Subject: Welding robot arm for our cell builders

Hello,

We supply arms and control cabinets to firms that build welding cells. They need a floor-standing six-axis robot arm for arc welding. The arms they buy now are either too short for frames and trailers or too heavy for their platforms. We expect to sell 300 a year as a middle-priced product: cost matters, but not ahead of a steady seam.

It must carry 20 kg at the tool flange, with the tool's centre of mass up to 80 mm in front of the flange and 50 mm to the side. Reach is 2,080 mm from the base's turning axis to the wrist centre. The base should turn through at least 300° in all. We need 150°/s on the three main axes and 300°/s on the three wrist axes, and a return to the same point within ±0.1 mm. The arm may weigh 320 kg at most, and is hoisted into the cell.

The platforms are already drilled: four M16 anchors on a 370 mm square, and two 10 mm locating pins on one diagonal, 152 mm along and 176 mm across from the centre. Tools fit ISO 9409-1-40-4-M6. Our cabinet stands beside the cell and has six three-phase 200 V servo amplifiers, with 24 V and 5 V supplies.

The arm works among spatter, dust and splashed water, so we ask for IP54. If power fails it must hold its load in any pose, and it must still know that pose when power returns, even after storage. Cables wear, and a fitter should be able to change them in the cell without a hoist.

The maker is a small machinery shop. It can't pay for hard tooling at this volume. Its milling machine is too short for the longest link of such an arm, and the larger table that would take it allows light cuts only.

Regards

**Design reasoning**

**What the stretched arm asks of each joint**

The worst steady load is the arm held out level. With estimated link masses, axis 2 carries (20 kg × 2.05 m + 3 × 1.9 + 15 × 1.5 + 33 × 0.84 + 49 × 0.4) × 9.81 = about 1,140 N m. Axis 3 carries (20 × 1.21 + 3 × 1.06 + 15 × 0.66) × 9.81 = about 370 N m. The tool's offset loads axes 4 and 5 with 20 × 9.81 × √(0.20² + 0.05²) = 40 N m, or 42 with the wrist's own weight, and axis 6 with 10 N m.

**Reaching 2,080 mm without a counterweight**

1. *Link lengths.* The shoulder stands 230 mm ahead of axis 1, the lower arm is 840 long, and the forearm runs 995 forward and 175 above axis 3. Together: 230 + 840 + √(175² + 995²) = 2,080 mm.

2. *Motor 3 sits on the elbow.* A push rod from the shoulder would take its motor and gearbox, 18 kg, off the elbow and save 18 × 0.84 × 9.81 = 150 N m at axis 2. It would also add two joints and limit the swing. On the estimate above axis 2 can bear the load, so the rod loses.

3. *No balancer.* Axis 2 gives 1,225 N m continuously against 1,140. A spring would add mass and a wearing part for a load that the drive should hold, if the masses prove right.

4. *Drives.* Axes 1 to 3 use two-stage cycloidal reducers whose own bearings carry the joint. Axes 4 to 6 use strain wave units behind toothed belts.

| Axis | Needs, N m | Rated / peak, N m | Top speed |
|---|---|---|---|
| 1 | acceleration only | 1,090 / 3,000 | 175°/s |
| 2 | 1,140 | 1,225 / 3,000 | 175°/s |
| 3 | 370 | 600 / 1,500 | 180°/s |
| 4 | 42 | 76 / 216 | 330°/s |
| 5 | 42 | 52 / 107 | 330°/s |
| 6 | 10 | 29 / 56 | 450°/s |

Each output of reducers 1 and 2 is held by 12 M12 screws on a 126 mm circle. At about 65 kN each and a friction of 0.1 they hold 12 × 65 × 0.1 × 63 = 4,900 N m, above the 3,000 peak.

5. *Iron up to axis 3, aluminium beyond.* A kilogram at the wrist costs axis 2 18 N m. Base, turret and lower arm are therefore ductile iron, for stiffness; elbow, forearm and wrist are A356. The lower arm is a box 90 thick, tapering from 175 to 140, with 8 mm walls. The full 3,000 N m stresses it to about 20 MPa at its lower slot.

**Getting the cables past a turning base**

6. *Motor 1 stands on the axis, and the cables go round it.* A hollow gearbox would pass them through the middle, but it pushes the motor aside and needs another gear stage. Here three trunks of 16, 14 and 12 mm roll in a loop of 154 mm radius round the reducer's pedestal. Their 60 mm clamps reach out to 184, which sets the drum's 404 mm diameter.

7. *The arm's harness runs along the joint axes.* It enters the lower arm on axis 2 and leaves on axis 3, so that it twists instead of bending. Its 42 mm plugs pass 48 mm holes.

**A light wrist that carries its own motors**

8. *Motors 5 and 6 lie in the wrist fork.* Motors behind the elbow would need nested shafts through the forearm. Two 1.6 kg motors in the fork cost axis 2 only 3.2 × 1.69 × 9.81 = 53 N m, and just two 8 mm leads pass the forearm.

9. *Axis 6 crosses axis 5 through mitre gears.* They run in grease inside the tilt body. It turns over, so it is sealed without a vent; 40 K of warming raises the pressure by 40/293 = 0.14 bar. Turning axis 5 also turns axis 6, which the controller must correct.

10. *Two taper roller bearings carry the forearm.* Their load centres are 45 mm apart, so about 300 N m asks 300/0.045 = 6.7 kN of their 76 kN. The gear unit of axis 4 then only has to turn the forearm.

**Stopping, holding and remembering**

11. Every motor has a brake and an absolute encoder. One lithium cell behind the connector plate keeps the encoders' memory, and its cap opens from outside.

12. Axes 2 and 3 end on polyurethane buffers. Axis 1 ends on a C45 block that is screwed to the base, so that it can be renewed after an overrun.

**Making 300 a year without hard tooling**

- Links, rear cap and wrist covers: sand castings with 1° draft on the main walls and 3 mm of stock on machined faces. Cores need openings, which later serve as access windows.
- Lower arm: too long for the mill, so only hubs, pads and lugs are machined, with light cuts.
- Hub, bearing ring, nose ring, cartridge, motor adapter, sleeve, cable liner, pulleys, cross shaft and tool flange: turned, then drilled or grooved on the mill where needed. The stop block is milled from bar.
- Flat covers, plates, pulley flanges and tray: laser-cut S235 sheet; the cable bracket is also bent. Gaskets and stop pads: cut from nitrile. The battery board is etched FR4.
- Bought: motors, reducers, belts, mitre gears, bearings, seals, buffers, made-up cables with their plugs, and screws.

**Assembly**

1. Fit stop, wear tape and reducer 1 to the base.
2. Clamp the trunks to the turret's tray. Hang the turret over the drum, prop it on stands before anyone reaches under it, clamp the trunks to the floor, then lower it and bolt it from above.
3. Fit motor 1, then reducer 2, motor 2 and the lower arm.
4. Build the elbow on the bench with drives 3 and 4; bolt it on, then the forearm tube.
5. Lay the arm harness through the lower arm's windows and close the round covers over its plugs.
6. Build the wrist on the bench, draw its leads through the tube and bolt it on.
7. Close the covers, grease, and set the zeros with gauge pins.

**Check against the brief**

- Payload 20 kg: met by rated torque on every axis but axis 2, where it isn't shown yet. That has about 7 % in hand on estimated masses, so the finished links have to be weighed and its moment worked out again; above 1,225 N m they must be lightened.
- Reach 2,080 mm: met.
- Base turn of 300°: met, 340°.
- Speeds: met by motor speed and gearing, 175°/s or more and 330°/s or more. Motors 1 to 3 give rated torque only up to 2,000 rpm, or about 83°/s at axes 1 and 2; faster moves are for the seconds between welds, and lifting the full load at 150°/s with the arm stretched out is to be tested.
- Repeatability ±0.1 mm and a steady seam: to be tested.
- Mass 320 kg: met, 273 kg.
- Hoisting: missed. There are eyes for four slings, and the front two alone must not lift it. The rear two are swivel eyes: a fixed one reaches 27 mm from its thread and couldn't be screwed in, with the turret's wall 17 mm away. That wall also lets their rings turn only about 30° out of line with it, and the lower arm hangs over the two eyes on its side. So its pose and the slings' way past it must first be worked out, with the eyes moved if none is clear, and then proved by a trial lift.
- Anchors, pins and tool face: met, with 18 mm holes on a 370 mm square, 10 mm pin holes at 152 and 176 mm, and four M6 on a 40 mm circle.
- 200 V, 24 V and 5 V supplies: met in voltage. The buyer has to be asked whether the cabinet gives the currents: up to 39 A each for motors 1 and 2, 20 A for motor 3, 9 A or less for motors 4 to 6, 3.5 A for the brakes and 1 A for the encoders.
- IP54: to be tested. Covers have gaskets or sealant, but the motor bay has open drain holes.
- Holding without power: to be tested. Brake 2 must hold 1,140/145 = 7.9 N m; the motors' data name no brake torque yet, so it has to be specified.
- Remembering the pose: met while the cell has charge, which is 8.5 Ah/0.3 mA = 28,000 h, or about three years without power.
- Changing cables without a hoist: met for the arm's harness, and for the wrist's leads, though the wrist, under 18 kg, has to be unbolted and held. The manual calls for a hand lift table for 150 kg: the forearm is lowered to it, and the wrist is packed up and strapped down there before its screws are loosened. Missed for the base trunks, because the turret must be lifted; the drum needs a covered opening through which they can be unclamped and relaid. Its size has to be tried out, and whether the tray's clamps and the loop behind the pedestal can be reached through it; it may also cost the base some stiffness.
- Middle price: not costed. Castings, bought parts and shop hours have to be priced before release.

Two more weak spots remain. A runaway of axis 1 at full speed strikes its stop with an estimated 100 kN; block and screws give, the castings reach yield in their notches, and the arm's bearings must be inspected. The castings must be made stouter there until only block and screws yield; how much has to be worked out, then proved by a strike at full speed, load and reach. The arm harness twists by an estimated 165° a metre of the 180 allowed, so its life needs a test.

**Not yet safe to hoist or to overrun**

The model that follows still has the notches that yield and a closed drum, and the turret's stands aren't drawn: they have to reach in over the drum's rim and still leave room for the trunks. Slings, stop, stands and the drum's opening all hold up its release.

design.py (build123d, millimetres) builds the pieces and their assembly, and ends with product, the parts list, where each made piece names the folder of its shop programs. Its other words: bodies: what moves as one, the first standing still; joins: how the copies of a body hold; joints: a tree, each at 0 in the pose drawn; couples: gears, screws, belts and cables; cables: drawn only; order: each copy with the way it comes from, and how far; show: about six seconds of the product at work; stands: false if it is held, hung or bolted down; mounted: what a wall, door or bench holds; part_of: the larger machine; carries: the load of its use; yearly: how many are made in a year; spec: the ratings, loads, sizes and flows of such a product; drives: what moves each axis; tools: tool points with their payload. Part 1 of 5:

FILE: design.py
"""Six-axis welding arm: 20 kg payload, 2080 mm reach. It faces -x; its near side is -y."""
import math
from functools import cache
from typing import NamedTuple

from build123d import *


# ---------------------------------------------------------------- axes
SHOULDER_X, SHOULDER_Z = -230, 425  # axis 2
ARM_LENGTH, ELBOW_RISE, FOREARM_LENGTH, FLANGE_DROP = 840, 175, 995, 120
ARM_LEAN, FOREARM_DIP = 35.5, 1.2
POSE = (0, -ARM_LEAN, ARM_LEAN + FOREARM_DIP, 0, 90, 0)
LIMITS = ((-170, 170), (-80, 160), (-112, 76), (-180, 180), (-138, 138), (-360, 360))

# ---------------------------------------------------------------- shop standards
DRAFT, STOCK, FIT, LEAD = 1, 3, 0.04, 0.5  # foundry draft and machining stock; play of a spigot in its bore; lead-in chamfer
PRESS, CUP_PRESS = 0.02, 0.07  # by which a bearing's seat is tight; the taper bearings' cups stay so in warm aluminium
PILOT_FIT = 0.03  # play of the pilots of the motors, which keeps the input gears within 0.05 of their reducers' axes
EASY_FIT = 0.08  # a milled seat that centres no gear is this much wider than its reducer
RAMP_WIDTH, RAMP_ANGLE = 1.2, 30  # lead-in of a bore that an O-ring enters
MAIN_DOWEL, SMALL_DOWEL = (6, 16), (4, 10)  # one clocks each link on the next
SLOT_PLAY, SLOT_FLOAT = 0.02, 1  # beside a close pilot a dowel enters a radial slot, this much wider and longer, so that the two don't fight
MASTER_PIN, SMALL_MASTER_PIN = 6, 3  # at an axis's zero a gauge pin enters the hole or notch, called a mark, on both sides of the joint
PORT = 10  # thread of the grease ports
PITCH = {2.5: 0.45, 3: 0.5, 4: 0.7, 5: 0.8, 6: 1, 8: 1.25, 10: 1.5, 12: 1.75, 16: 2}
CLEAR = {2.5: 2.9, 3: 3.4, 4: 4.5, 5: 5.5, 6: 6.6, 8: 9, 10: 11, 12: 13.5, 16: 18}
CAP_HEAD = {2.5: (4.5, 2), 3: (5.5, 2.5), 4: (7, 3), 5: (8.5, 4), 6: (10, 5), 8: (13, 6), 10: (16, 8), 12: (18, 10), 16: (24, 14)}  # ISO 4762: head, key
SHEET, LID_SHEET = 2, 3
GASKET, GASKET_GAP = 1, 0.8  # as cut and as squeezed
UP, DOWN, NEAR, FAR, FRONT, REAR = (0, 0, 1), (0, 0, -1), (0, -1, 0), (0, 1, 0), (-1, 0, 0), (1, 0, 0)


class Motor(NamedTuple):
    frame: float
    length: float
    flange: float
    pilot: float
    pilot_length: float
    circle: float
    screw: float
    shaft: float
    shaft_length: float
    key: tuple  # DIN 6885 A: width and height, length


class Reducer(NamedTuple):
    """Heights count from the flange's seat toward the output."""
    od: float
    flange: float
    circle: float
    count: int
    screw: float
    body: float
    depth: float
    top: float
    out_d: float
    out: float
    out_circle: float
    out_count: int
    out_screw: float
    out_thread: float
    bore: float
    ratio: float


class Holes(NamedTuple):
    """A pattern on a face whose normal points out of the metal. kind: plain, reamed, slot (for a dowel), tapped or blind (tapped); sunk: a counterbore's diameter and depth."""
    face: Plane
    spots: list
    d: float
    depth: float
    kind: str = "plain"
    sunk: tuple = None


class Seat(NamedTuple):
    """A stepped bore: (diameter, depth from the face) for each step; sealed: the diameter that an O-ring enters."""
    face: Plane
    steps: list
    sealed: float = None


def facing(way, x=0, y=0, z=0):
    return Plane((x, y, z), (0, 1, 0) if way[0] else (1, 0, 0), way)


def ring(circle, count, start=0):
    return [(circle / 2 * math.cos(a), circle / 2 * math.sin(a)) for a in (math.radians(start + 360 * k / count) for k in range(count))]


def grid(across, along):
    return [(i * across / 2, j * along / 2) for i, j in ((1, 1), (-1, 1), (-1, -1), (1, -1))]


def radial(axis, d, angle):
    """The plane that touches a cylinder about a face's normal, looking outward."""
    return Plane(axis.location * Rot(0, 0, angle) * Plane((d / 2, 0, 0), UP, REAR).location)


def greaseway(face, depth, d=PORT):
    """The thread of a grease nipple or plug, and the drilling behind it."""
    return Holes(face, [(0, 0)], d, d + 2, "blind"), Holes(face, [(0, 0)], d - PITCH[d], depth)


def dowel_hole(face, circle, angle=0, dowel=SMALL_DOWEL):
    return Holes(face, ring(circle, 1, angle), dowel[0], dowel[1] / 2 + 0.5, "reamed")


def output_dowel(r, face, side=-1):
    """Between two screws of a reducer's output: in the link's face, or with side 1 in the output's own."""
    return dowel_hole(face, TOOL_DOWEL_CIRCLE if r is FLANGE_REDUCER else r.out_circle, side * 540 / r.out_count, MAIN_DOWEL if r.out_screw > 6 else SMALL_DOWEL)


def slotted(holes):
    return holes._replace(kind="slot")


def pair(across, y=0):
    return [(-across / 2, y), (across / 2, y)]


# ---------------------------------------------------------------- bought drives
MOTOR_1 = Motor(130, 195, 12, 110, 5, 145, 8, 22, 55, (6, 32))
MOTOR_2 = Motor(145, 210, 14, 130, 5, 165, 10, 22, 55, (6, 32))
MOTOR_3 = MOTOR_2._replace(length=180)
MOTOR_4 = Motor(80, 138, 8, 70, 3, 90, 5, 19, 34.5, (6, 20))
WRIST_MOTOR = Motor(60, 120, 7, 50, 3, 70, 4, 14, 30, (5, 12))
MAIN_REDUCER = Reducer(221, 24, 204, 16, 10, 186, 28, 46, 160, 52, 126, 12, 12, 22, 42, 145)
ELBOW_REDUCER = Reducer(183, 20, 168, 16, 8, 152, 24, 40, 130, 46, 104, 12, 10, 18, 42, 141)
ROLL_REDUCER = Reducer(147, 11, 134, 12, 5, 115, 32.5, 14, 90, 16, 62, 12, 5, 12, 44, 50)  # it only turns the forearm, which runs in the bearing ring
TILT_REDUCER = Reducer(95, 8, 84, 12, 3, 74, 6, 26, 62, 30, 46, 8, 5, 9, 19, 100)
FLANGE_REDUCER = Reducer(80, 8, 71, 12, 4, 56, 20, 28, 44, 34, 17, 6, 4, 9, 15, 80)
INPUT_GEAR_D, INPUT_GEAR_LENGTH, INPUT_GEAR_WEB, GEAR_WAY = 40, 95, 26, 52
ROLL_INPUT_D, ROLL_INPUT_BORE, ROLL_INPUT_CIRCLE, ROLL_INPUT_END = 54, 36, 45, 39.5
HUB_PILOT, TOOL_PILOT, OUTPUT_RECESS, TOOL_DOWEL_CIRCLE = 50, 26, 2.5, 35  # centring recesses in the outputs of reducers 4 and 6
MOTOR_SEAL, HUB_SEAL, TILT_SEAL, SHAFT_SEAL = (40, 62, 7), (90, 115, 12), (58, 72, 8), (18, 30, 7)  # shaft, bore, width
TILT_BEARING, SHAFT_BEARING = (60, 78, 10), (15, 28, 7)
ROLL_BEARING, CUP_WIDTH, CUP_BORE, CUP_ANGLE, CONE_RIBS = (80, 110, 20), 16, 98, 13, (86, 94)
ROLL_SHIM = (80.1, 100, 1)  # picked to preload them
CORD, RING_GROOVE_AT = 3, 12  # O-rings on the cases of reducers 1, 2, 3 and 6, and on the adapter
INNER_RING, OUTER_RING, TILT_RING = (80, 2.5), (146, 2.5), (54, 1.5)  # O-rings in the outputs' faces, inside or outside the screws: bore, cord
BELT_PITCH, BELT_LAND, BELT_BACK, GROOVE_WIDTH, GROOVE_DEPTH = 5, 0.57, 1.15, 3.3, 2.2  # HTD 5M
ROLL_DRIVE_TEETH, ROLL_DRIVEN_TEETH, DRIVE_TEETH, DRIVEN_TEETH = 34, 44, 30, 24
ROLL_BELT, TILT_BELT, FLANGE_BELT = (ROLL_DRIVEN_TEETH, ROLL_DRIVE_TEETH, 90, 15), (DRIVEN_TEETH, DRIVE_TEETH, 80, 9), (DRIVEN_TEETH, DRIVE_TEETH, 105, 9)  # teeth of both pulleys and the belt, width
MITRE_MODULE, MITRE_TEETH, MITRE_FACE, MITRE_BACK, MITRE_HUB, MITRE_BORE, MITRE_SCREW_AT = 1.5, 20, 6.5, 30, 22, 10, 25
MITRE_SPIRAL, MITRE_SHIM = 35, (10, 16, 0.5)  # the shims behind the gears are picked to set the mesh
MITRE_SHAFT = WRIST_MOTOR._replace(shaft=MITRE_BORE, shaft_length=MITRE_BACK, key=(3, 10))
MITRE_SHOULDER = MITRE_BACK + MITRE_SHIM[2]


def belt_run(belt):
    """Centre distance, and the angle by which the runs close toward the second pulley."""
    r1, r2 = (n * BELT_PITCH / math.tau for n in belt[:2])
    rest = belt[2] * BELT_PITCH - math.pi * (r1 + r2)
    centres = (rest + math.sqrt(rest**2 - 8 * (r1 - r2) ** 2)) / 4
    return centres, math.asin((r1 - r2) / centres)


def pulley_d(teeth):
    return round(teeth * BELT_PITCH / math.pi - 2 * BELT_LAND, 2)


# ---------------------------------------------------------------- base
FOOT_SIZE, FOOT_T, FOOT_CORNER, ANCHOR_PITCH = 420, 22, 20, 370
FOOT_BEVEL = 1  # cast on, so that facing the feet leaves no sharp edge
RELIEF_WIDTH, RELIEF_DEPTH = 140, 4
DRUM_D, DRUM_TOP, DRUM_WALL, DRUM_FLOOR = 404, 229, 9, 18
PEDESTAL_D, PEDESTAL_TOP, PEDESTAL_WALL, PEDESTAL_FLOOR = 236, 155, 12, 120
BOX_END, BOX_WIDTH, BOX_BOTTOM, BOX_TOP, BOX_WALL, BOX_BLEND = 294, 206, 19, 202, 9, 40
BOX_MIDDLE, BOX_MOUTH, BOX_FRAME = (BOX_BOTTOM + BOX_TOP) / 2, (156, 134), 16
STOP_X, STOP_PAD, STOP_PAD_NECK = 245, (50, 72), (40, 66)
BOX_ROOF = 21  # it carries the stop
STOP_LENGTH, STOP_WEB, STOP_HEAD, STOP_HEIGHT, STOP_CORNER = 48, 22, (15, 45), 22, 5.5
# An overrun at full speed strikes with some 100 kN. The pad's walls and the dog bear that, and only their notches reach yield; the block and its screws give, and are renewed.
STOP_SOLE, STOP_RELIEF = 10, 0.3  # the web goes on down as a tongue between the pad's walls and seats on the pocket's floor; the head stands clear of the pad
RUBBER_PAD, RUBBER_PAD_X = (26, 20, 15), -10
PLATE_SIZE, SOCKET_PLATE_T, PLATE_SPOTS = (188, 166), 5, grid(174, 152) + pair(174) + [(0, 76), (0, -76)]  # connector plate
SOCKET_YS, SOCKET_SIZE, SOCKET_CUT, SOCKET_SCREWS, SOCKET_DEPTH = (56, -6), (43, 117, 22), (35, 86), (32, 103), 18  # size 16B bulkhead housings
SOCKET_PINS, SOCKET_LEVERS = (57, 68), (51, 140)  # across and along, over the pins and over the locking levers
BOARD_AT, BOARD_SIZE, BOARD_SCREWS, BOARD_T, SPACER = (-51, 31), (44, 62), (35, 53), 1.6, (6, 10)
BOARD_PLUG_YS = (22, 12, -20)  # battery, spare battery, harness
BATTERY_AT, BATTERY_SIZE, BATTERY_FLANGE, BATTERY_SCREWS = (-57, -36), (32, 65), (38, 58, 2), [(0, 23), (0, -23)]  # its cap opens outward
BRACKET_T, BRACKET_WIDTH, BRACKET_FOOT, BRACKET_EYE, BRACKET_SPOTS = 4, 60, 30, 62, pair(30, -18)
LOOP_R, CLAMP_ANGLES = 154, (55, 55, 108)  # the loop of the trunks in the drum, and its clamps: one on the floor, two on the tray
TRUNK_CLAMP, TRUNK_CLAMP_SCREWS = (60, 24, 24), pair(51)
LOOP_TAPE, LOOP_TAPE_GAP = (250, 1), (-33, 62)  # wear tape on the drum's floor and wall: bore, thickness; the angles that it leaves free
LOOM_HOLE, GLAND_HOLE = 48, 25  # the harness's plugs (42) and the motors' (41 across corners) pass the first, a wrist plug (16) beside a lead the second
TRUNKS, HARNESS, SHOULDER_LEADS = [(16, 14), (14, -2), (12, -16)], [(20, 0)], [(11, -4), (6, 6.5)]  # each cable's diameter, and its place across a grommet or clamp
CAP_LEADS, WRIST_LEADS = [(8, 13), (5, 4.5), (8, -4), (5, -12.5)], [(8, 4.5), (8, -4.5)]
FELT = (381, 393, 3)  # dust seal on the drum's rim: bore, outside, thickness

ANCHOR_HOLES = Holes(facing(UP, z=FOOT_T), grid(ANCHOR_PITCH, ANCHOR_PITCH), CLEAR[16], FOOT_T)
FOOT_PINS = Holes(facing(DOWN), [(152, 176), (-152, -176)], 10, FOOT_T + 1, "reamed")  # for the locating pins of the foundation
PEDESTAL_SEAT = Seat(facing(UP, z=PEDESTAL_TOP), [(MAIN_REDUCER.body + EASY_FIT, MAIN_REDUCER.depth + 2)], MAIN_REDUCER.body + EASY_FIT)
PEDESTAL_THREADS = Holes(PEDESTAL_SEAT.face, ring(MAIN_REDUCER.circle, MAIN_REDUCER.count), 10, 19, "blind")
BOX_THREADS = Holes(facing(REAR, BOX_END, 0, BOX_MIDDLE), PLATE_SPOTS, 5, 10, "blind")
STOP_THREADS = Holes(facing(UP, STOP_X, 0, DRUM_TOP - STOP_SOLE), pair(26), 10, 21, "blind")
FLOOR_CLAMPS = Holes(facing(UP, z=DRUM_FLOOR), ring(2 * LOOP_R, 4), 8, DRUM_FLOOR - RELIEF_DEPTH, "tapped")  # for the machine's studs, then plugged
BASE_EARTH, EARTH_BOSS, EARTH_RIB = Holes(facing(REAR, BOX_END - 14, 66, 55), [(0, 0)], 5, 10, "blind"), 18, 14  # the boss stands on a rib, and is milled and left bare
EARTH_TERMINAL, EARTH_BARREL, EARTH_WASHER = (5.3, 8.5, 1.7), (3.1, 4.8, 8, 16), (5.3, 10, 0.6)  # for a core of 4 mm2; the barrel: bore, outside, from and to
BASE_MARK = Holes(facing(UP, z=DRUM_TOP), [(0, 199)], MASTER_PIN, 10)
OUTLET_ANGLE = 180 / MAIN_REDUCER.count  # reducer 1's grease leaves between two screws and is piped to the box's far wall
PEDESTAL_PORT = greaseway(radial(Plane.XY.offset(PEDESTAL_FLOOR + 5), PEDESTAL_D, OUTLET_ANGLE), 36)
BOX_PORT, PORT_BOSS = Holes(facing(FAR, 240, BOX_WIDTH / 2 - 2.5, 165), [(0, 0)], PORT, 21, "tapped"), 24  # its boss runs up into the roof, which feeds it
CLAMP_SPOTS = [[ring(2 * (LOOP_R + across), 1, angle)[0] for across, _ in TRUNK_CLAMP_SCREWS] for angle in CLAMP_ANGLES]
FLOOR_THREADS = Holes(facing(UP, z=DRUM_FLOOR), CLAMP_SPOTS[0], 4, 9, "blind")

# ---------------------------------------------------------------- turret
DISC_D, DISC_BOTTOM, DISC_TOP, TURRET_PARTING = 400, 231, 262, 260
OUTPUT_1_Z = PEDESTAL_TOP + MAIN_REDUCER.out
HUB_D, PILOT_DEPTH, DISC_HOLLOW = 186, 4, (210, 340, 251)
TUB_FRONT, TUB_REAR, TUB_WIDTH, TUB_CORNER, TUB_WALL, TUB_FLOOR, TUB_TOP, FAR_WALL_TOP = -135, 234, 290, 100, 11, 268, 500, 330
REAR_FLAT = 232.5  # where the gate was
REAR_ARC, SWEEP_CENTRE, SWEEP_R = 330, (128, 606), 270
DECK_FRONT, DECK_Z, DECK_T, DECK_WINDOW = 96, 344, 16, (162, 76, 230)  # window: middle, length, width
LID_SPOTS = [(110, 136), (110, 0), (110, -136), (188, -131), (221, 0), (188, 131)]
CHEEK_D, CHEEK_NEAR, CHEEK_FAR, GUSSET_FAR = 270, -35, 58, 15
FAR_WEB_X, FAR_WEB_COVE = -165, 8  # a web ties the cheek's far side to the wall and the disc
FAR_WALL_RUN, FAR_CORNER = 25, 110  # radii: the low far wall runs up into the cheek, and is fuller inside its front corner
GUSSET = [(-338, 346), (-258, 256), (-125, 256), (-125, SHOULDER_Z), (SHOULDER_X, SHOULDER_Z)]
RIB = [(-352, 372), (-338, 346), (-258, 256), (-150, 256), (-150, 266), (-236, 266), (-252, 274), (-340, 374)]
RIB_PLAN = [(-356, -30), (-356, -36), (-262, -92), (-150, -128), (-150, -30)]
MOTOR_2_Y, MOTOR_PAD, CASE_2_Y = -40, 158, 22
ADAPTER_Z, ADAPTER_D, ADAPTER_T, ADAPTER_PILOT, ADAPTER_SPIGOT, ADAPTER_CIRCLE, HUB_WEB, PORT_ANGLE = 260, 186, 18, 152, 10, 170, 25, 67.5
# The front eyes turn clear of the wall. The rear bosses stand too near it, and take swivel eyes M12 with a collar of 30. The robot is lifted on four slings.
EYE_SPOTS, EYE_Z, EYE_BOSS, EYE_LIP_Z = [(x, s * y) for x, y in ((-97, 157), (95, 162)) for s in (-1, 1)], 278, 31, 291
PAD_XS, PAD_WIDTH, PAD_Y, PAD_ZS, PAD_TOP, PAD_CORNER, PAD_FOOT_Y = (-30, 30), 26, -154, (316, 341), 352, 9, -160
BRACKET_PAD_XS, BRACKET_PAD_TOP = (-56, -18), FAR_WALL_TOP - 4
GUSSET_RECESS, RECESS_DEPTH = [(-296, 336), (-246, 279), (-234, 272), (-150, 272), (-150, 336)], 10
DOG_SIDE = [(-264, 262), (-260, 238), (-254, 232), (-238, 232), (-232, 236), (-180, 236), (-180, 262)]
DOG_PLAN = [(-264, 3), (-249, 15), (-222, 12), (-215, 12), (-194, 40), (-180, 40)]  # one half; its flank meets the rubber flat, and its nose clears the block's head
DOG_ROOT, DOG_ROOT_XS = [(15, 252), (23, 260), (23, 266)], (-256, -190)  # it flares out above the block
ARM_STOP = ((-243, -180), (10, 75), (255, 282))
STOP_POST = 34  # carries the buffer that the arm meets 2 degrees behind its range
OUTLET_PAD, OUTLET_PAD_X, GREASE_ROOM = (32, 40, 4), -2, (76, 140, 14)  # on the cheek: width, depth, height; behind reducer 2: bore, outside, depth
TRAY, TRAY_T, TRAY_ANGLES, TRAY_SPACER, TRAY_SPOTS = (236, 368), 3, (28, 134), (10, 60), [ring(250, 1, a)[0] for a in (36, 81, 126)]  # carries the upper run of the loop
HARNESS_HOLE, LEAD_HOLE = (156, 0, 56), (-76, 290, 26)
JUNCTION, JUNCTION_SCREWS = (32, 60, 28), [(0, 20), (0, -20)]  # the potted end of the trunks, where their cores branch
HARNESS_PLUG, HARNESS_NOSE = (42, 60), (36, 14)  # diameter and length of the harness's plugs, and of the thread that they screw on
BULKHEAD, BULKHEAD_SPOTS, BULKHEAD_COLLAR, SOCKET_SHELL = (56, 5), ring(60, 4, 45), 3, (40, 20)  # square flange of their sockets: side, thickness
BRACKET_THREADS = Holes(facing(FAR, 0, BRACKET_T, BRACKET_EYE), BULKHEAD_SPOTS, 4, BRACKET_T, "tapped")


def motor_seat(face, motor):
    """Pilot and the lip seal's bore."""
    return Seat(face, [(motor.pilot, motor.pilot_length + 1), (MOTOR_SEAL[1], motor.pilot_length + 2 + MOTOR_SEAL[2])])


def case_seat(face, reducer, seat, motor_side):
    """The last step is the way for the input gear. It is bored with the reducer's pilot, and is the datum for the motor's seat."""
    through = abs(face.origin.Y - motor_side.face.origin.Y) - motor_side.steps[-1][1] + 1
    return Seat(face, [(reducer.od + 3, seat), (reducer.body, seat + reducer.depth + 2), (GEAR_WAY, through)], reducer.body)


HUB_SEAT = Seat(facing(DOWN, z=OUTPUT_1_Z - PILOT_DEPTH), [(MAIN_REDUCER.out_d, PILOT_DEPTH), (INPUT_GEAR_D + 10, PILOT_DEPTH + HUB_WEB)])
ADAPTER_SINK = Holes(facing(UP, z=TUB_FLOOR), [(0, 0)], ADAPTER_D + 4, TUB_FLOOR - ADAPTER_Z)
ADAPTER_SEAT = Seat(facing(UP, z=ADAPTER_Z), [(ADAPTER_PILOT, ADAPTER_Z - OUTPUT_1_Z - HUB_WEB)], ADAPTER_PILOT)
HUB_HOLES = Holes(facing(UP, z=OUTPUT_1_Z + HUB_WEB), ring(MAIN_REDUCER.out_circle, MAIN_REDUCER.out_count), CLEAR[12], HUB_WEB)
TURRET_DOWEL = slotted(output_dowel(MAIN_REDUCER, facing(DOWN, z=OUTPUT_1_Z)))
ADAPTER_THREADS = Holes(facing(UP, z=ADAPTER_Z), ring(ADAPTER_CIRCLE, 4), 8, 15, "blind")
MOTOR_2_SEAT = motor_seat(facing(NEAR, SHOULDER_X, MOTOR_2_Y, SHOULDER_Z), MOTOR_2)
MOTOR_2_THREADS = Holes(MOTOR_2_SEAT.face, ring(MOTOR_2.circle, 4, 45), 10, 19, "blind")
TAB_THREADS = Holes(MOTOR_2_SEAT.face, [(-12, 86), (12, 86), (-86, -20)], 5, 9, "blind")
CASE_2_SEAT = case_seat(facing(FAR, SHOULDER_X, CHEEK_FAR, SHOULDER_Z), MAIN_REDUCER, CHEEK_FAR - CASE_2_Y, MOTOR_2_SEAT)
CASE_2_THREADS = PEDESTAL_THREADS._replace(face=facing(FAR, SHOULDER_X, CASE_2_Y, SHOULDER_Z))
LID_THREADS = Holes(facing(UP, z=DECK_Z), LID_SPOTS, 5, 10, "blind")
EYE_THREADS = Holes(facing(UP, z=EYE_Z), EYE_SPOTS, 12, 24, "blind")
PAD_THREADS = Holes(facing(NEAR, y=PAD_Y), [(x, z) for x in PAD_XS for z in PAD_ZS], 8, 11, "blind")
WALL_THREADS = Holes(Plane((-20, -PAD_Y, 298), (0, 0, 1), FAR), BRACKET_SPOTS, 5, 9, "blind")
JUNCTION_THREADS = Holes(facing(UP, 156, -82, TUB_FLOOR + 26), JUNCTION_SCREWS, 4, 10, "blind")  # on two posts, clear of the floor
TRAY_THREADS = Holes(facing(DOWN, z=DISC_HOLLOW[2]), [(x, -y) for x, y in TRAY_SPOTS], 5, 10, "blind")
POST_THREAD = Holes(facing(UP, 10, 126, 360), [(0, 0)], 8, 14, "blind")
CHEEK_PORT = greaseway(facing(UP, SHOULDER_X + OUTLET_PAD_X, -16, SHOULDER_Z + CHEEK_D / 2 + OUTLET_PAD[2]), 76)  # reducer 2's grease leaves on the motor's side
PAD_PIN = Holes(PAD_THREADS.face, [(-27, 329)], 4, 5, "reamed")
DISC_MARK = Holes(facing(DOWN, z=DISC_BOTTOM), [(x, -y) for x, y in BASE_MARK.spots], MASTER_PIN, 10)
CHEEK_MARK = Holes(facing(UP, SHOULDER_X, 51, SHOULDER_Z + CHEEK_D / 2), [(0, 0)], MASTER_PIN, 10, "reamed")
BAY_CLAMPS = Holes(facing(UP, z=TUB_FLOOR), grid(110, 220), 8, TUB_FLOOR - DISC_HOLLOW[2], "tapped")  # for the machine's studs, then plugged
DRAIN_HOLE = Holes(facing(NEAR, 0, -TUB_WIDTH / 2 - 2, 279), [(0, 0)], 10, TUB_WALL + 2.5, "tapped")
WEEP_HOLES = [Holes(facing(DOWN, z=TURRET_PARTING), [(207, -40), (207, 40)], 10, TUB_FLOOR - TURRET_PARTING + 2),  # always open, so that no water stands in the bay
              Holes(facing(FAR, 48, TUB_WIDTH / 2 + 2, TUB_FLOOR + 4.5), [(0, 0)], 10, TUB_WALL + 9)]

# ---------------------------------------------------------------- lower arm: z along it from axis 2
ARM_NEAR, ARM_FAR, ARM_WALL, ARM_EDGE = 88, 178, 8, 14  # thickness
ARM_MIDDLE, ARM_PAD_Y = (ARM_NEAR + ARM_FAR) / 2, ARM_FAR + 3
ARM_ROOT_D, ARM_TIP_D, ARM_WIDTHS, ARM_BLEND = 226, 170, (175, 140), 90
CASE_3_Y = 8
OUTPUT_2_Y, OUTPUT_3_Y = CASE_2_Y + MAIN_REDUCER.out, CASE_3_Y + ELBOW_REDUCER.out
ROOT_WEB, TIP_WEB, ROOT_BOSS, TIP_BOSS, SKIRT_Y = 26, 30, 214, 156, 61
ROOT_WINDOW, TIP_WINDOW, COVER_LAP = 152, 128, 14
SLOT_WINDOW, SLOT_ZS = (150, 56), (290, 560)
SLOT_SPOTS = grid(SLOT_WINDOW[1] + COVER_LAP, SLOT_WINDOW[0] - SLOT_WINDOW[1])
BUFFER_LUG, BUFFER_Y, BUFFER_Z, BUFFER = ((-20, 8), (44, 92), (140, 172)), 60, 156, (24, 15)
BUFFER_PAD, BUFFER_PAD_Y = (84, 150, 10, -4, 175), ARM_NEAR + 2 * ARM_WALL  # doubles the wall behind the lug
ARM_FLAT = 111  # a datum flat under the root, where the gate was
ROOT_LUG, TIP_LUG = ((44, 66), (76, 96), (136, 160)), ((-17, 17), (50, 92), (712, 768))
TIP_POST, TIP_POST_R, TIP_POST_ANGLE = 22, 110, 45  # the round lug ahead of axis 3 is its forward stop, and TIP_LUG its rear stop
FRONT_PAD = ((394, 486), 48, 3)  # on the arm's front face: from and to, width, height
CLIP_PAD, CLIP_PAD_Y = (50, 66, 8, 0, 312), ARM_NEAR + 18  # milled and left bare, for the harness's clip and the earth screw
CLIP = (2.3, 12, 18)  # the clip's band with its lining, width, and from the cable to the screw

ROOT_SEAT = Seat(facing(NEAR, y=SKIRT_Y), [(MAIN_REDUCER.body + 6, OUTPUT_2_Y - PILOT_DEPTH - SKIRT_Y), (MAIN_REDUCER.out_d + EASY_FIT, OUTPUT_2_Y - SKIRT_Y)])
TIP_SEAT = Seat(facing(NEAR, 0, OUTPUT_3_Y - PILOT_DEPTH, ARM_LENGTH), [(ELBOW_REDUCER.out_d + EASY_FIT, PILOT_DEPTH)])
ROOT_HOLES = Holes(facing(FAR, y=OUTPUT_2_Y + ROOT_WEB), HUB_HOLES.spots, CLEAR[12], ROOT_WEB)
TIP_HOLES = Holes(facing(FAR, 0, OUTPUT_3_Y + TIP_WEB, ARM_LENGTH), ring(ELBOW_REDUCER.out_circle, ELBOW_REDUCER.out_count), CLEAR[10], TIP_WEB)
ROOT_THREADS = Holes(facing(FAR, y=ARM_PAD_Y), ring(ROOT_WINDOW + COVER_LAP, 6), 5, 8, "blind")
TIP_THREADS = Holes(facing(FAR, 0, ARM_PAD_Y, ARM_LENGTH), ring(TIP_WINDOW + COVER_LAP, 6), 5, 8, "blind")
SLOT_THREADS = [Holes(facing(FAR, 0, ARM_PAD_Y, z), SLOT_SPOTS, 5, 8, "blind") for z in SLOT_ZS]
HUB_DISH, DISH_DEPTHS, INLET_DEPTH = 76, (5, 13), 8  # the hubs' webs are dished inside, and deeper toward the reducer
ROOT_CLAMPS, TIP_CLAMPS = (Holes(holes.face.offset(-DISH_DEPTHS[0]), grid(26, 26), 8, holes.depth - sum(DISH_DEPTHS), "tapped") for holes in (ROOT_HOLES, TIP_HOLES))  # for the machine's studs, then plugged
ARM_INLETS = [greaseway(radial(holes.face.offset(INLET_DEPTH - holes.depth), boss, angle), boss / 2 - 30)  # from outside, between two screws, to the output's side of reducers 2 and 3
              for holes, boss, angle in ((ROOT_HOLES, ROOT_BOSS, 165), (TIP_HOLES, TIP_BOSS, 15))]
ARM_DOWELS = [slotted(output_dowel(MAIN_REDUCER, facing(NEAR, y=OUTPUT_2_Y))), slotted(output_dowel(ELBOW_REDUCER, facing(NEAR, 0, OUTPUT_3_Y, ARM_LENGTH)))]
ARM_EARTH = Holes(facing(FAR, -17, CLIP_PAD_Y, 292), [(0, 0)], 5, 10, "blind")
CLIP_THREAD = ARM_EARTH._replace(face=facing(FAR, CLIP[2], CLIP_PAD_Y, 330))
MARK_3_R = 120
ARM_MARKS = [Holes(facing(UP, 0, CHEEK_MARK.face.origin.Y, BUFFER_LUG[2][1]), [(0, 0)], MASTER_PIN, BUFFER_LUG[2][1] - CHEEK_D / 2, "reamed"),
             Holes(facing(NEAR, 0, TIP_LUG[1][0], ARM_LENGTH - MARK_3_R), [(0, 0)], MASTER_PIN, 10, "reamed")]
BUFFER_THREAD = Holes(facing(FRONT, BUFFER_LUG[0][0], BUFFER_Y, BUFFER_Z), [(0, 0)], 8, 14, "blind")

# ---------------------------------------------------------------- elbow: origin on axis 3, the forearm toward -x
ELBOW_D, ELBOW_NEAR, ELBOW_FAR, MOTOR_3_Y = 216, -45, 38, -50
ELBOW_NECK = [(-100, -40), (-124, 30), (-138, 125), (84, 125), (106, 20)]
BARREL_D, BARREL_FRONT, BARREL_REAR, BARREL_WALL, BARREL_MOUTH = 166, -167, 102, 8, 128
ROLL_SEAT_X, ROLL_WALL = -110, 18
BELT_BOX_X, BELT_BOX_HEIGHT, BELT_BOX_Y, BELT_BOX_WALL = (-108, -38), 106, -176, 13
ROLL_CENTRES = belt_run(ROLL_BELT)[0]
ROLL_PLATE_T, ROLL_PLATE_SPOTS, ROLL_PLATE_Y = 6, grid(64, 93), (-47.5, 41)
BAR_XS, BAR_SIZE, BAR_TOP = (-101, 20), (13, 70), 268
ELBOW_LUG = ((-11, 20), (0, 32), (-MARK_3_R, -100))
ELBOW_BUFFER_R, ELBOW_BUFFER_Y, BUFFER_BOSS, OVERRUN = 107, 62, (24, 36), 3  # both buffers are met this many degrees past axis 3's range
JUNCTION_X, JUNCTION_BOSS, JUNCTION_Y, JUNCTION_DEPTH = 25, 78, 86, 22
WRIST_PLUG, WRIST_NOSE, WRIST_SOCKETS = (16, 36), (14, 8), [(-9, -9.5), (-9, 9.5)]  # on the junction's inner face
STANDOFF_M, STANDOFF_PITCH, STANDOFF_L, STANDOFF_STUD, STANDOFF_AF, STANDOFF_DEPTH = 4, 0.7, 40, 8, 7, 8
STANDOFF_SPOTS, GLAND_PLATE, GLAND_PLATE_T = [(0, 48), (0, -48)], (52, 110), 4
GLAND_FLANGE, GLAND_BODY, GLAND_SCREWS = (48, 28, 4), (24, 12), pair(38)
CAP_LENGTH, CAP_EDGE, CAP_WALL, CAP_CIRCLE, CAP_EYE = 24, 19, 5, 143, (-10, -30)
RING_LENGTH, RING_NOSE, RING_GAP = 29.5, 150, 0.3  # the ring stands off the barrel, so that its sleeve clamps the reducer
TUBE_X = -198
HUB_LENGTH = ROLL_SEAT_X - ROLL_REDUCER.out - TUBE_X
HUB_FLANGE, HUB_FLANGE_T, HUB_BORE, HUB_WELL, HUB_FLOOR, TUBE_CIRCLE = 123, 11, 84, 78, 56, 112
CUP_RIB, CUP_RIB_BORE = 6, 102  # between the two bearings
CUP_BACKS = [ROLL_SHIM[2] + ROLL_BEARING[2] + rib for rib in (CUP_RIB, 0)]  # ahead of the reducer's output: the front bearing, the rear one
HUB_SHOULDER = CUP_BACKS[0] + ROLL_BEARING[2]
LINER_D, LINER_BORE, LINER_LENGTH, LINER_FLANGE, LINER_FLANGE_T = 33, 29, 135, 52, 3

MOTOR_3_SEAT = motor_seat(facing(NEAR, y=MOTOR_3_Y), MOTOR_3)
MOTOR_3_THREADS = MOTOR_2_THREADS._replace(face=MOTOR_3_SEAT.face)
CASE_3_SEAT = case_seat(facing(FAR, y=ELBOW_FAR), ELBOW_REDUCER, ELBOW_FAR - CASE_3_Y, MOTOR_3_SEAT)
CASE_3_THREADS = Holes(facing(FAR, y=CASE_3_Y), ring(ELBOW_REDUCER.circle, ELBOW_REDUCER.count), 8, 17, "blind")
ROLL_DEPTH = ROLL_SEAT_X - BARREL_FRONT
ROLL_SEAT = Seat(facing(FRONT, BARREL_FRONT, 0, ELBOW_RISE), [(ROLL_REDUCER.od + 1, ROLL_DEPTH), (ROLL_REDUCER.body, ROLL_DEPTH + ROLL_WALL)])
ROLL_THREADS = Holes(facing(FRONT, ROLL_SEAT_X, 0, ELBOW_RISE), ring(ROLL_REDUCER.circle, ROLL_REDUCER.count), 5, 12, "blind")
RING_SLEEVE = ROLL_DEPTH - ROLL_REDUCER.flange + RING_GAP
CAP_THREADS = Holes(facing(REAR, BARREL_REAR, 0, ELBOW_RISE), ring(CAP_CIRCLE, 4, 45), 5, 10, "blind")
ROLL_PLATE_THREADS = Holes(facing(REAR, BELT_BOX_X[1], -ROLL_CENTRES, ELBOW_RISE), ROLL_PLATE_SPOTS, 5, 10, "blind")
BELT_BOX_THREADS = Holes(facing(NEAR, sum(BELT_BOX_X) / 2, BELT_BOX_Y, ELBOW_RISE), grid(56, 92), 4, 8, "blind")
BAR_THREADS = Holes(facing(UP, z=BAR_TOP), [(x, y) for x in BAR_XS for y in (-24, 24)], 6, 9, "blind")
JUNCTION_SEAT = Seat(facing(FAR, JUNCTION_X, JUNCTION_Y, ELBOW_RISE), [(LOOM_HOLE, 18)])
BULKHEAD_THREADS = Holes(JUNCTION_SEAT.face, BULKHEAD_SPOTS, 4, 8, "blind")
STANDOFF_THREADS = Holes(facing(DOWN, z=-ROLL_REDUCER.depth), STANDOFF_SPOTS, STANDOFF_M, STANDOFF_STUD + 2)
GLAND_PLATE_THREADS = Holes(facing(UP, z=GLAND_PLATE_T), GLAND_SCREWS, 4, GLAND_PLATE_T, "tapped")
LUG_THREADS = Holes(Plane(Pos(0, 0, -MARK_3_R) * Rot(DRAFT, 0, 0) * facing(DOWN, y=ELBOW_LUG[1][1] / 2).location), pair(15), 3, 7, "blind")  # two screws flank the mark, for a plate with its scale
ELBOW_PORT_SINK = Holes(facing(FRONT, -130, -21, 40), [(0, 0)], 22, 22)
ELBOW_PORT = greaseway(ELBOW_PORT_SINK.face.offset(-ELBOW_PORT_SINK.depth), 56)  # reducer 3's grease leaves on the motor's side
ELBOW_MARK = Holes(facing(FAR, 0, ELBOW_LUG[1][1], -MARK_3_R), [(0, 0)], MASTER_PIN, ELBOW_LUG[1][1] + 1)
ELBOW_STOPS = [Holes(Plane(Rot(0, turn, 0) * facing((-side, 0, 0), side * (half + BUFFER[1]), ELBOW_BUFFER_Y, -ELBOW_BUFFER_R).location), [(0, 0)], 8, 14, "blind")
               for side, half, turn in ((-1, TIP_POST / 2, TIP_POST_ANGLE + LIMITS[2][1] + OVERRUN), (1, TIP_LUG[0][1], LIMITS[2][0] - OVERRUN))]
CAP_HOLES = Holes(facing(UP, z=CAP_LENGTH), CAP_THREADS.spots, CLEAR[5], CAP_LENGTH, sunk=(10, 16))
CAP_EYE_SEAT = Seat(facing(UP, *CAP_EYE, CAP_LENGTH), [(LOOM_HOLE + 8, CAP_WALL - SHEET), (LOOM_HOLE, CAP_WALL + 1)])
RING_HOLES = Holes(facing(UP, z=RING_LENGTH), ROLL_THREADS.spots, CLEAR[5], RING_LENGTH + RING_SLEEVE, sunk=(9.5, 17))
RING_MARK = Holes(RING_HOLES.face, ring(132, 1, 15), SMALL_MASTER_PIN, 8, "reamed")
HUB_FLOOR_HOLES = Holes(facing(UP, z=HUB_FLOOR), ring(ROLL_REDUCER.out_circle, ROLL_REDUCER.out_count), CLEAR[5], HUB_FLOOR)
LINER_THREADS = Holes(facing(UP, z=HUB_FLOOR), ring(44, 3), 3, 7, "blind")
LINER_HOLES = Holes(facing(UP, z=LINER_LENGTH + LINER_FLANGE_T), LINER_THREADS.spots, CLEAR[3], LINER_FLANGE_T)
HUB_THREADS = Holes(facing(UP, z=HUB_LENGTH), ring(TUBE_CIRCLE, 12, 15), 6, HUB_FLANGE_T, "tapped")
HUB_DOWELS = [slotted(output_dowel(ROLL_REDUCER, facing(DOWN))), slotted(dowel_hole(HUB_THREADS.face, TUBE_CIRCLE))]

# ---------------------------------------------------------------- forearm tube: z from the hub toward the wrist
NECK_X, NECK_D, NECK_PILOT, NECK_CIRCLE = 263, 108, 78, 96
TUBE_LENGTH = FOREARM_LENGTH + TUBE_X - NECK_X
TUBE_D, TUBE_WALL, TUBE_THROAT, TUBE_FLANGE, TUBE_FLANGE_T, TUBE_END_T, SPIGOT = 96, 6, 68, 146, 30, 12, 4
FLUTE_D, FLUTE_LENGTH, FLUTE_RIB = 86, 40, 26
TUBE_SHOULDER = [(TUBE_FLANGE, 9), (TUBE_FLANGE - 3, 16), (TUBE_FLANGE - 10, 23), (TUBE_FLANGE - 21, TUBE_FLANGE_T)]
CHUCK_COLLAR, COLLAR_BORE, COLLAR_STUB = (74, 15), 62, 5  # the lathe holds the tube by it, so that both ends are turned in one chucking; then it is faced to a stub, 2 short of the hub's screws
TUBE_HOLES = Holes(facing(UP, z=TUBE_FLANGE_T), HUB_THREADS.spots, CLEAR[6], TUBE_FLANGE_T)
TUBE_END_HOLES = Holes(facing(DOWN, z=TUBE_LENGTH - TUBE_END_T), [p for a in (27, 45, 63) for p in ring(NECK_CIRCLE, 4, a)], CLEAR[5], TUBE_END_T)
TUBE_DOWELS = [dowel_hole(facing(DOWN), TUBE_CIRCLE), dowel_hole(facing(UP, z=TUBE_LENGTH), NECK_CIRCLE)]
TUBE_MARK = Holes(facing(DOWN), [(x, -y) for x, y in RING_MARK.spots], SMALL_MASTER_PIN, TUBE_FLANGE_T - 2, "reamed")

# ---------------------------------------------------------------- wrist: origin at the wrist centre
WRIST_SPAN, WRIST_END_R, WRIST_HEIGHT, WRIST_CORNER = 179, 68, 117, 24
FORK_Y, FORK_GAP, FORK_THROAT, FORK_WALL, FORK_RIM, FORK_FLOOR = 68, 44, 92, 6, 10.5, 52
SCOOP_Z, SCOOP_ANGLE = 38, 25
MOTOR_ROOM, MOTOR_WINDOW, LEAD_NOTCH = (99, 236), (99, 230, 35), (34, 24, 3, 163.5, 31)  # the motors' leads pass the notch
FEED_RIB, FEED_RIB_X = (24, 14), 188  # above and below the motors, it feeds the lower cheek in the mould: width, thickness with the wall
NECK_WEB, NECK_GLAND_Z = 8, 15  # a web across the neck carries the gland of the motors' leads
COVER_DEPTH, COVER_EDGE, COVER_WALL, COVER_INSET = 25, 13, 4.5, 1.2
COVER_SPOTS = [(x, s * z) for x, z in ((-48, 37), (37, 51.5), (142, 51.5), (227, 37)) for s in (1, -1)]
TILT_D, TILT_Y, TILT_EDGE, TILT_WALL, NOSE_Z = 144, 41, 20, 9, -70
TILT_OUTPUT_Y, TILT_WEB, TILT_DATUM = FORK_FLOOR + TILT_REDUCER.flange - TILT_REDUCER.out, 9, 20  # the datum bore lines up both seats
TILT_SEAL_Y, TILT_BOSS, TILT_BOSS_Y = TILT_Y - TILT_BEARING[2] - 1, 86, 19  # the seal's back, and the boss inside that holds it
TILT_MOTOR_X, FLANGE_MOTOR_X = belt_run(TILT_BELT)[0], belt_run(FLANGE_BELT)[0]
PLATE_T, WRIST_PLATE, WRIST_PLATE_SPOTS = 5, (60, 90), grid(18, 80)
CARTRIDGE_D, CARTRIDGE_T, CARTRIDGE_PILOT, CARTRIDGE_CIRCLE = 88, 8, 66, 77
PULLEY_Y, PULLEY_END, PULLEY_RIM = 68, 82.5, 1.5  # hub of the driven pulleys, outer end of all
PULLEY_DISC, PULLEY_DISC_T = 58, 2.5  # the outer flange is also the washer by which the end screw clamps its pulley
WRIST_FACE, ROLL_FACE, ROLL_BELT_END = 11.5, 17.5, -67  # toothed lengths
NOSE_D, NOSE_T, NOSE_CIRCLE, NOSE_PILOT = 60, 6, 54, 48
TOOL_D, TOOL_T, TOOL_CIRCLE, TOOL_RECESS, TOOL_WEB = 50, 12, 40, 25, 6  # ISO 9409-1-40-4-M6
TOOL_LENGTH = FLANGE_DROP + NOSE_Z - FLANGE_REDUCER.out

NECK_SEAT = Seat(facing(REAR, NECK_X), [(NECK_PILOT, SPIGOT + 1)])
NECK_THREADS = Holes(NECK_SEAT.face, TUBE_END_HOLES.spots, 5, 10, "blind")
NECK_DOWEL = slotted(dowel_hole(NECK_SEAT.face, NECK_CIRCLE))
NECK_GLAND_SEAT = Seat(facing(REAR, NECK_X - NECK_SEAT.steps[0][1], 0, NECK_GLAND_Z), [(GLAND_HOLE, NECK_WEB + 1)])
NECK_GLAND_THREADS = Holes(NECK_GLAND_SEAT.face, GLAND_SCREWS, 4, NECK_WEB, "tapped")
MARK_5_R = 59
FORK_MARK = Holes(facing(FAR, 0, FORK_Y, MARK_5_R), [(0, 0)], MASTER_PIN, FORK_Y - FORK_GAP + 1)
TILT_MARK = Holes(facing(FAR, -MARK_5_R, TILT_Y), [(0, 0)], MASTER_PIN, 13, "reamed")
TILT_MARK_FACE = TILT_MARK._replace(d=10, depth=4.5, kind="plain")  # a spot face on the rounded edge, where the drill would walk
TILT_DOWEL = slotted(output_dowel(TILT_REDUCER, facing(FAR, y=TILT_OUTPUT_Y)))
# The tilt body is half full of NLGI 0 grease for the mitre gears. It turns over, so it has no vent: lip seals and O-rings shut it, and bear the 0.14 bar of 40 K of warming.
TILT_PORTS = [Holes(radial(facing(NEAR), TILT_D, angle), [(0, 0)], 6, TILT_WALL + 1, "tapped") for angle in (95, 0)]  # filler and drain
TORCH_CLIP_THREAD = Holes(facing(UP, 240, 0, NECK_D / 2), [(0, 0)], 5, 8, "blind")  # for a clip of the torch's hose; a screw closes it
FORK_SEATS = [Seat(facing(FAR, y=FORK_FLOOR), [(TILT_REDUCER.body, FORK_FLOOR - FORK_GAP)]), Seat(facing(NEAR, y=-FORK_FLOOR), [(CARTRIDGE_PILOT, FORK_FLOOR - FORK_GAP)])]
TILT_CASE_THREADS = Holes(FORK_SEATS[0].face, ring(TILT_REDUCER.circle, TILT_REDUCER.count), 3, FORK_FLOOR - FORK_GAP, "tapped")
CARTRIDGE_THREADS = Holes(FORK_SEATS[1].face, ring(CARTRIDGE_CIRCLE, 6), 4, FORK_FLOOR - FORK_GAP, "tapped")

LEDGE_THREADS = [Holes(facing(way, x, way[1] * FORK_FLOOR), WRIST_PLATE_SPOTS, 4, FORK_FLOOR - FORK_GAP, "tapped") for way, x in ((FAR, TILT_MOTOR_X), (NEAR, FLANGE_MOTOR_X))]
RIM_THREADS = [Holes(facing(way, y=way[1] * FORK_Y), COVER_SPOTS, 4, 10, "blind") for way in (FAR, NEAR)]
COVER_HOLES = Holes(facing(UP, z=COVER_DEPTH), COVER_SPOTS, CLEAR[4], COVER_DEPTH, sunk=(8, COVER_DEPTH - 11))
TILT_SEATS = [Seat(facing(FAR, y=TILT_Y), [(TILT_REDUCER.body + 4, TILT_Y - TILT_OUTPUT_Y - 3), (TILT_REDUCER.out_d, TILT_Y - TILT_OUTPUT_Y), (TILT_DATUM, TILT_Y - TILT_OUTPUT_Y + TILT_WEB + STOCK + 1)]),
              Seat(facing(NEAR, y=-TILT_Y), [(TILT_BEARING[1] - PRESS, TILT_BEARING[2]), (TILT_SEAL[1], TILT_Y - TILT_SEAL_Y + TILT_SEAL[2]), (TILT_SEAL[1] - 6, TILT_Y - TILT_BOSS_Y + 1)]),
              Seat(facing(DOWN, z=NOSE_Z), [(FLANGE_REDUCER.body, FLANGE_REDUCER.depth + 2)], FLANGE_REDUCER.body)]
TILT_HOLES = Holes(facing(NEAR, y=TILT_OUTPUT_Y - TILT_WEB), ring(TILT_REDUCER.out_circle, TILT_REDUCER.out_count), CLEAR[5], TILT_WEB)
NOSE_THREADS = Holes(TILT_SEATS[2].face, ring(FLANGE_REDUCER.circle, FLANGE_REDUCER.count), 4, 10, "blind")
CARTRIDGE_HOLES = Holes(facing(UP, z=FORK_FLOOR + CARTRIDGE_T), CARTRIDGE_THREADS.spots, CLEAR[4], CARTRIDGE_T)
CARTRIDGE_JACKS = Holes(CARTRIDGE_HOLES.face, ring(CARTRIDGE_CIRCLE, 2, 90), 4, CARTRIDGE_T, "tapped")  # two of its screws push it out here
SHAFT_THREAD = Holes(facing(UP, z=PULLEY_END - 0.5), [(0, 0)], 5, 12, "blind")
NOSE_HOLES = Holes(facing(UP, z=NOSE_T), ring(NOSE_CIRCLE, 8, 22.5), CLEAR[2.5], NOSE_T)
NOSE_MARK = Holes(NOSE_HOLES.face, ring(TOOL_D + 1, 1, -90), SMALL_MASTER_PIN, 3, "reamed")
TOOL_MARK = Holes(facing(UP, z=TOOL_LENGTH), NOSE_MARK.spots, SMALL_MASTER_PIN, TOOL_T + 1)
TOOL_DOWEL = slotted(output_dowel(FLANGE_REDUCER, facing(DOWN)))
TOOL_HOLES = [Holes(facing(UP, z=TOOL_WEB), ring(FLANGE_REDUCER.out_circle, FLANGE_REDUCER.out_count), CLEAR[4], TOOL_WEB + 2),
              Holes(facing(UP, z=TOOL_LENGTH), ring(TOOL_CIRCLE, 4, 45), 6, 7.5, "blind"),
              Holes(facing(UP, z=TOOL_LENGTH), ring(TOOL_CIRCLE, 1), 6, 7, "reamed")]
STOP_HOLES = Holes(facing(UP, z=STOP_HEIGHT), STOP_THREADS.spots, CLEAR[10], STOP_HEIGHT + STOP_SOLE, sunk=(17, 10))
ADAPTER_HOLES = [Holes(facing(UP, z=ADAPTER_T), ADAPTER_THREADS.spots, CLEAR[8], ADAPTER_T), Holes(facing(UP, z=ADAPTER_T), ring(MOTOR_1.circle, 4, 45), 8, 11, "blind")]
ADAPTER_INLET = Holes(facing(UP, z=ADAPTER_T), ring(160, 1, PORT_ANGLE), PORT, 7, "blind")  # the nipple stands upright beside motor 1
ADAPTER_PORT = greaseway(radial(Plane.XY.offset(7), ADAPTER_D, PORT_ANGLE), 32, 6)  # plugged; it leads from the inlet to the riser
ADAPTER_RISER = Holes(facing(DOWN, z=-ADAPTER_SPIGOT), ring(128, 1, -PORT_ANGLE), 5, ADAPTER_SPIGOT + 8)
ROLL_PULLEY_HOLES = Holes(facing(UP, z=6), ring(ROLL_INPUT_CIRCLE, 6), CLEAR[4], 6)

# ---------------------------------------------------------------- turned sections: (diameter, height, chamfer), up the outside and down the bore
ADAPTER = [(ADAPTER_PILOT - PILOT_FIT, -ADAPTER_SPIGOT, LEAD), (ADAPTER_PILOT - PILOT_FIT, 0), (ADAPTER_D, 0, LEAD), (ADAPTER_D, ADAPTER_T, 1), (MOTOR_1.pilot, ADAPTER_T, LEAD), (MOTOR_1.pilot, ADAPTER_T - 6),
           (MOTOR_SEAL[1], ADAPTER_T - 6, LEAD), (MOTOR_SEAL[1], ADAPTER_T - 14), (INPUT_GEAR_D + 8, ADAPTER_T - 14), (INPUT_GEAR_D + 8, -ADAPTER_SPIGOT, LEAD)]
RING_PILOT, CUP_SEAT, CONE_SEAT = ROLL_SEAT.steps[0][0] - EASY_FIT, ROLL_BEARING[1] - CUP_PRESS, ROLL_BEARING[0] + PRESS
RIB_FRONT, RIB_REAR, RING_SEAL_SEAT = (z + ROLL_REDUCER.out - ROLL_DEPTH - RING_GAP for z in (*CUP_BACKS, HUB_SHOULDER + 1))
RING_SEAL_TOP = RING_SEAL_SEAT + HUB_SEAL[2]
BEARING_RING = [(RING_PILOT, -RING_SLEEVE, LEAD), (RING_PILOT, 0), (BARREL_D, 0, 1), (BARREL_D, RING_LENGTH - 10), (RING_NOSE, RING_LENGTH), (HUB_FLANGE + 4, RING_LENGTH, LEAD), (HUB_FLANGE + 4, RING_SEAL_TOP),
                (HUB_SEAL[1], RING_SEAL_TOP, LEAD), (HUB_SEAL[1], RING_SEAL_SEAT), (CUP_SEAT, RING_SEAL_SEAT, LEAD), (CUP_SEAT, RIB_FRONT), (CUP_RIB_BORE, RIB_FRONT), (CUP_RIB_BORE, RIB_REAR), (CUP_SEAT, RIB_REAR),
                (CUP_SEAT, 5 - RING_SLEEVE, LEAD), (ROLL_REDUCER.body + 2, 5 - RING_SLEEVE), (ROLL_REDUCER.body + 2, -RING_SLEEVE, LEAD)]
OUTPUT_HUB = [(HUB_PILOT - FIT, -2, LEAD), (HUB_PILOT - FIT, 0), (CONE_SEAT, 0, LEAD), (CONE_SEAT, HUB_SHOULDER), (HUB_SEAL[0], HUB_SHOULDER, 1), (HUB_SEAL[0], HUB_LENGTH - HUB_FLANGE_T),
              (HUB_FLANGE, HUB_LENGTH - HUB_FLANGE_T, LEAD), (HUB_FLANGE, HUB_LENGTH, LEAD), (HUB_BORE, HUB_LENGTH, LEAD), (HUB_BORE, HUB_LENGTH - SPIGOT - 2), (HUB_WELL, HUB_LENGTH - SPIGOT - 2),
              (HUB_WELL, HUB_FLOOR), (LINER_D, HUB_FLOOR, LEAD), (LINER_D, -2, LEAD)]
LINER = [(LINER_D - 0.5, 0, LEAD), (LINER_D - 0.5, LINER_LENGTH - 7), (LINER_D - 0.2, LINER_LENGTH - 6), (LINER_D - 0.2, LINER_LENGTH), (LINER_FLANGE, LINER_LENGTH),
         (LINER_FLANGE, LINER_LENGTH + LINER_FLANGE_T, LEAD), (LINER_BORE, LINER_LENGTH + LINER_FLANGE_T, 1), (LINER_BORE, 0, LEAD)]
CARTRIDGE_TIP, CARTRIDGE_STEP = TILT_SEAL_Y - TILT_SEAL[2] - 1, TILT_Y - TILT_BEARING[2] + 1  # between them the tilt seal runs on its nose
SHAFT_COLLAR = MITRE_SHOULDER + 1.5 + SHAFT_SEAL[2]  # the shaft's seal runs on the collar, and its inner bearing stands on it
SLEEVE_START, SLEEVE_END, END_FLOAT = SHAFT_COLLAR + SHAFT_BEARING[2], PULLEY_Y - SHAFT_BEARING[2], 0.04  # the sleeve takes the end screw's pull past the balls
TILT_FLOAT = 0.5  # the tilt bearing's inner ring slides on the cartridge, so that reducer 5 alone places the tilt body
BEARING_SLEEVE = [(19, SLEEVE_START, 0.3), (19, SLEEVE_END, 0.3), (SHAFT_BEARING[0] + 0.1, SLEEVE_END, 0.3), (SHAFT_BEARING[0] + 0.1, SLEEVE_START, 0.3)]
CARTRIDGE = [(TILT_SEAL[0], CARTRIDGE_TIP, 1), (TILT_SEAL[0], CARTRIDGE_STEP), (TILT_BEARING[0] - PILOT_FIT, CARTRIDGE_STEP, LEAD), (TILT_BEARING[0] - PILOT_FIT, TILT_Y + TILT_FLOAT), (CARTRIDGE_PILOT - FIT, TILT_Y + TILT_FLOAT, LEAD),
             (CARTRIDGE_PILOT - FIT, FORK_FLOOR), (CARTRIDGE_D, FORK_FLOOR, LEAD), (CARTRIDGE_D, FORK_FLOOR + CARTRIDGE_T, LEAD), (40, FORK_FLOOR + CARTRIDGE_T), (40, PULLEY_Y - 1, LEAD), (SHAFT_BEARING[1], PULLEY_Y - 1, LEAD),
             (SHAFT_BEARING[1], SLEEVE_END - END_FLOAT), (SHAFT_BEARING[1] - 3, SLEEVE_END - END_FLOAT), (SHAFT_BEARING[1] - 3, SLEEVE_START), (SHAFT_BEARING[1], SLEEVE_START),
             (SHAFT_BEARING[1], SHAFT_COLLAR - 0.5, 0.3), (SHAFT_SEAL[1], SHAFT_COLLAR - 0.5), (SHAFT_SEAL[1], CARTRIDGE_TIP, 1)]
CROSS_SHAFT = [(MITRE_BORE - 0.02, 14, LEAD), (MITRE_BORE - 0.02, MITRE_SHOULDER), (SHAFT_SEAL[0], MITRE_SHOULDER), (SHAFT_SEAL[0], SHAFT_COLLAR, LEAD), (SHAFT_BEARING[0], SHAFT_COLLAR), (SHAFT_BEARING[0], PULLEY_Y - 1),
               (WRIST_MOTOR.shaft - 0.02, PULLEY_Y - 0.5), (WRIST_MOTOR.shaft - 0.02, PULLEY_END - 0.5, LEAD), (0, PULLEY_END - 0.5), (0, 14)]
NOSE_RING = [(NOSE_D, 0, 0.3), (NOSE_D, NOSE_T, 0.3), (FLANGE_REDUCER.out_d + 1, NOSE_T, 0.3), (FLANGE_REDUCER.out_d + 1, 2), (NOSE_PILOT, 2), (NOSE_PILOT, 0, 0.3)]
TOOL_FLANGE = [(TOOL_PILOT - FIT, -2, LEAD), (TOOL_PILOT - FIT, 0), (FLANGE_REDUCER.out_d, 0, LEAD), (FLANGE_REDUCER.out_d, TOOL_LENGTH - TOOL_T), (TOOL_D - 0.02, TOOL_LENGTH - TOOL_T, LEAD), (TOOL_D - 0.02, TOOL_LENGTH, LEAD),
               (TOOL_RECESS, TOOL_LENGTH, LEAD), (TOOL_RECESS, TOOL_WEB), (8, TOOL_WEB), (8, -2)]


def pulley_blank(teeth, motor, hub, face):
    """Hub, one flange and the length to be toothed."""
    d, start = pulley_d(teeth), hub + PULLEY_RIM
    return [(motor.shaft + 8, 0, 0.3), (motor.shaft + 8, hub), (round(d) + 5, hub), (round(d) + 5, start), (d, start), (d, start + face), (motor.shaft, start + face, 0.3), (motor.shaft, 0, LEAD)]


DRIVE_PULLEY = pulley_blank(DRIVE_TEETH, WRIST_MOTOR, PULLEY_END - WRIST_FACE - PULLEY_RIM - FORK_FLOOR - WRIST_MOTOR.pilot_length, WRIST_FACE)
DRIVEN_PULLEY = pulley_blank(DRIVEN_TEETH, WRIST_MOTOR, PULLEY_END - WRIST_FACE - PULLEY_RIM - PULLEY_Y, WRIST_FACE)
MOTOR_4_X = BELT_BOX_X[1] + ROLL_PLATE_T
ROLL_DRIVE_PULLEY = pulley_blank(ROLL_DRIVE_TEETH, MOTOR_4, MOTOR_4_X - MOTOR_4.pilot_length - ROLL_BELT_END - ROLL_FACE - PULLEY_RIM, ROLL_FACE)
ROLL_TOOTH_START = ROLL_BELT_END - ROLL_SEAT_X - ROLL_INPUT_END
ROLL_HUB, ROLL_TIPS, ROLL_WELL = ROLL_INPUT_D + 8, pulley_d(ROLL_DRIVEN_TEETH), ROLL_INPUT_CIRCLE + 9
ROLL_PULLEY = [(ROLL_HUB, -3, LEAD), (ROLL_HUB, ROLL_TOOTH_START - PULLEY_RIM), (round(ROLL_TIPS) + 5, ROLL_TOOTH_START - PULLEY_RIM), (round(ROLL_TIPS) + 5, ROLL_TOOTH_START), (ROLL_TIPS, ROLL_TOOTH_START),
               (ROLL_TIPS, ROLL_TOOTH_START + ROLL_FACE), (ROLL_WELL, ROLL_TOOTH_START + ROLL_FACE, LEAD), (ROLL_WELL, 6), (ROLL_INPUT_BORE, 6), (ROLL_INPUT_BORE, 0), (ROLL_INPUT_D, 0), (ROLL_INPUT_D, -3, LEAD)]
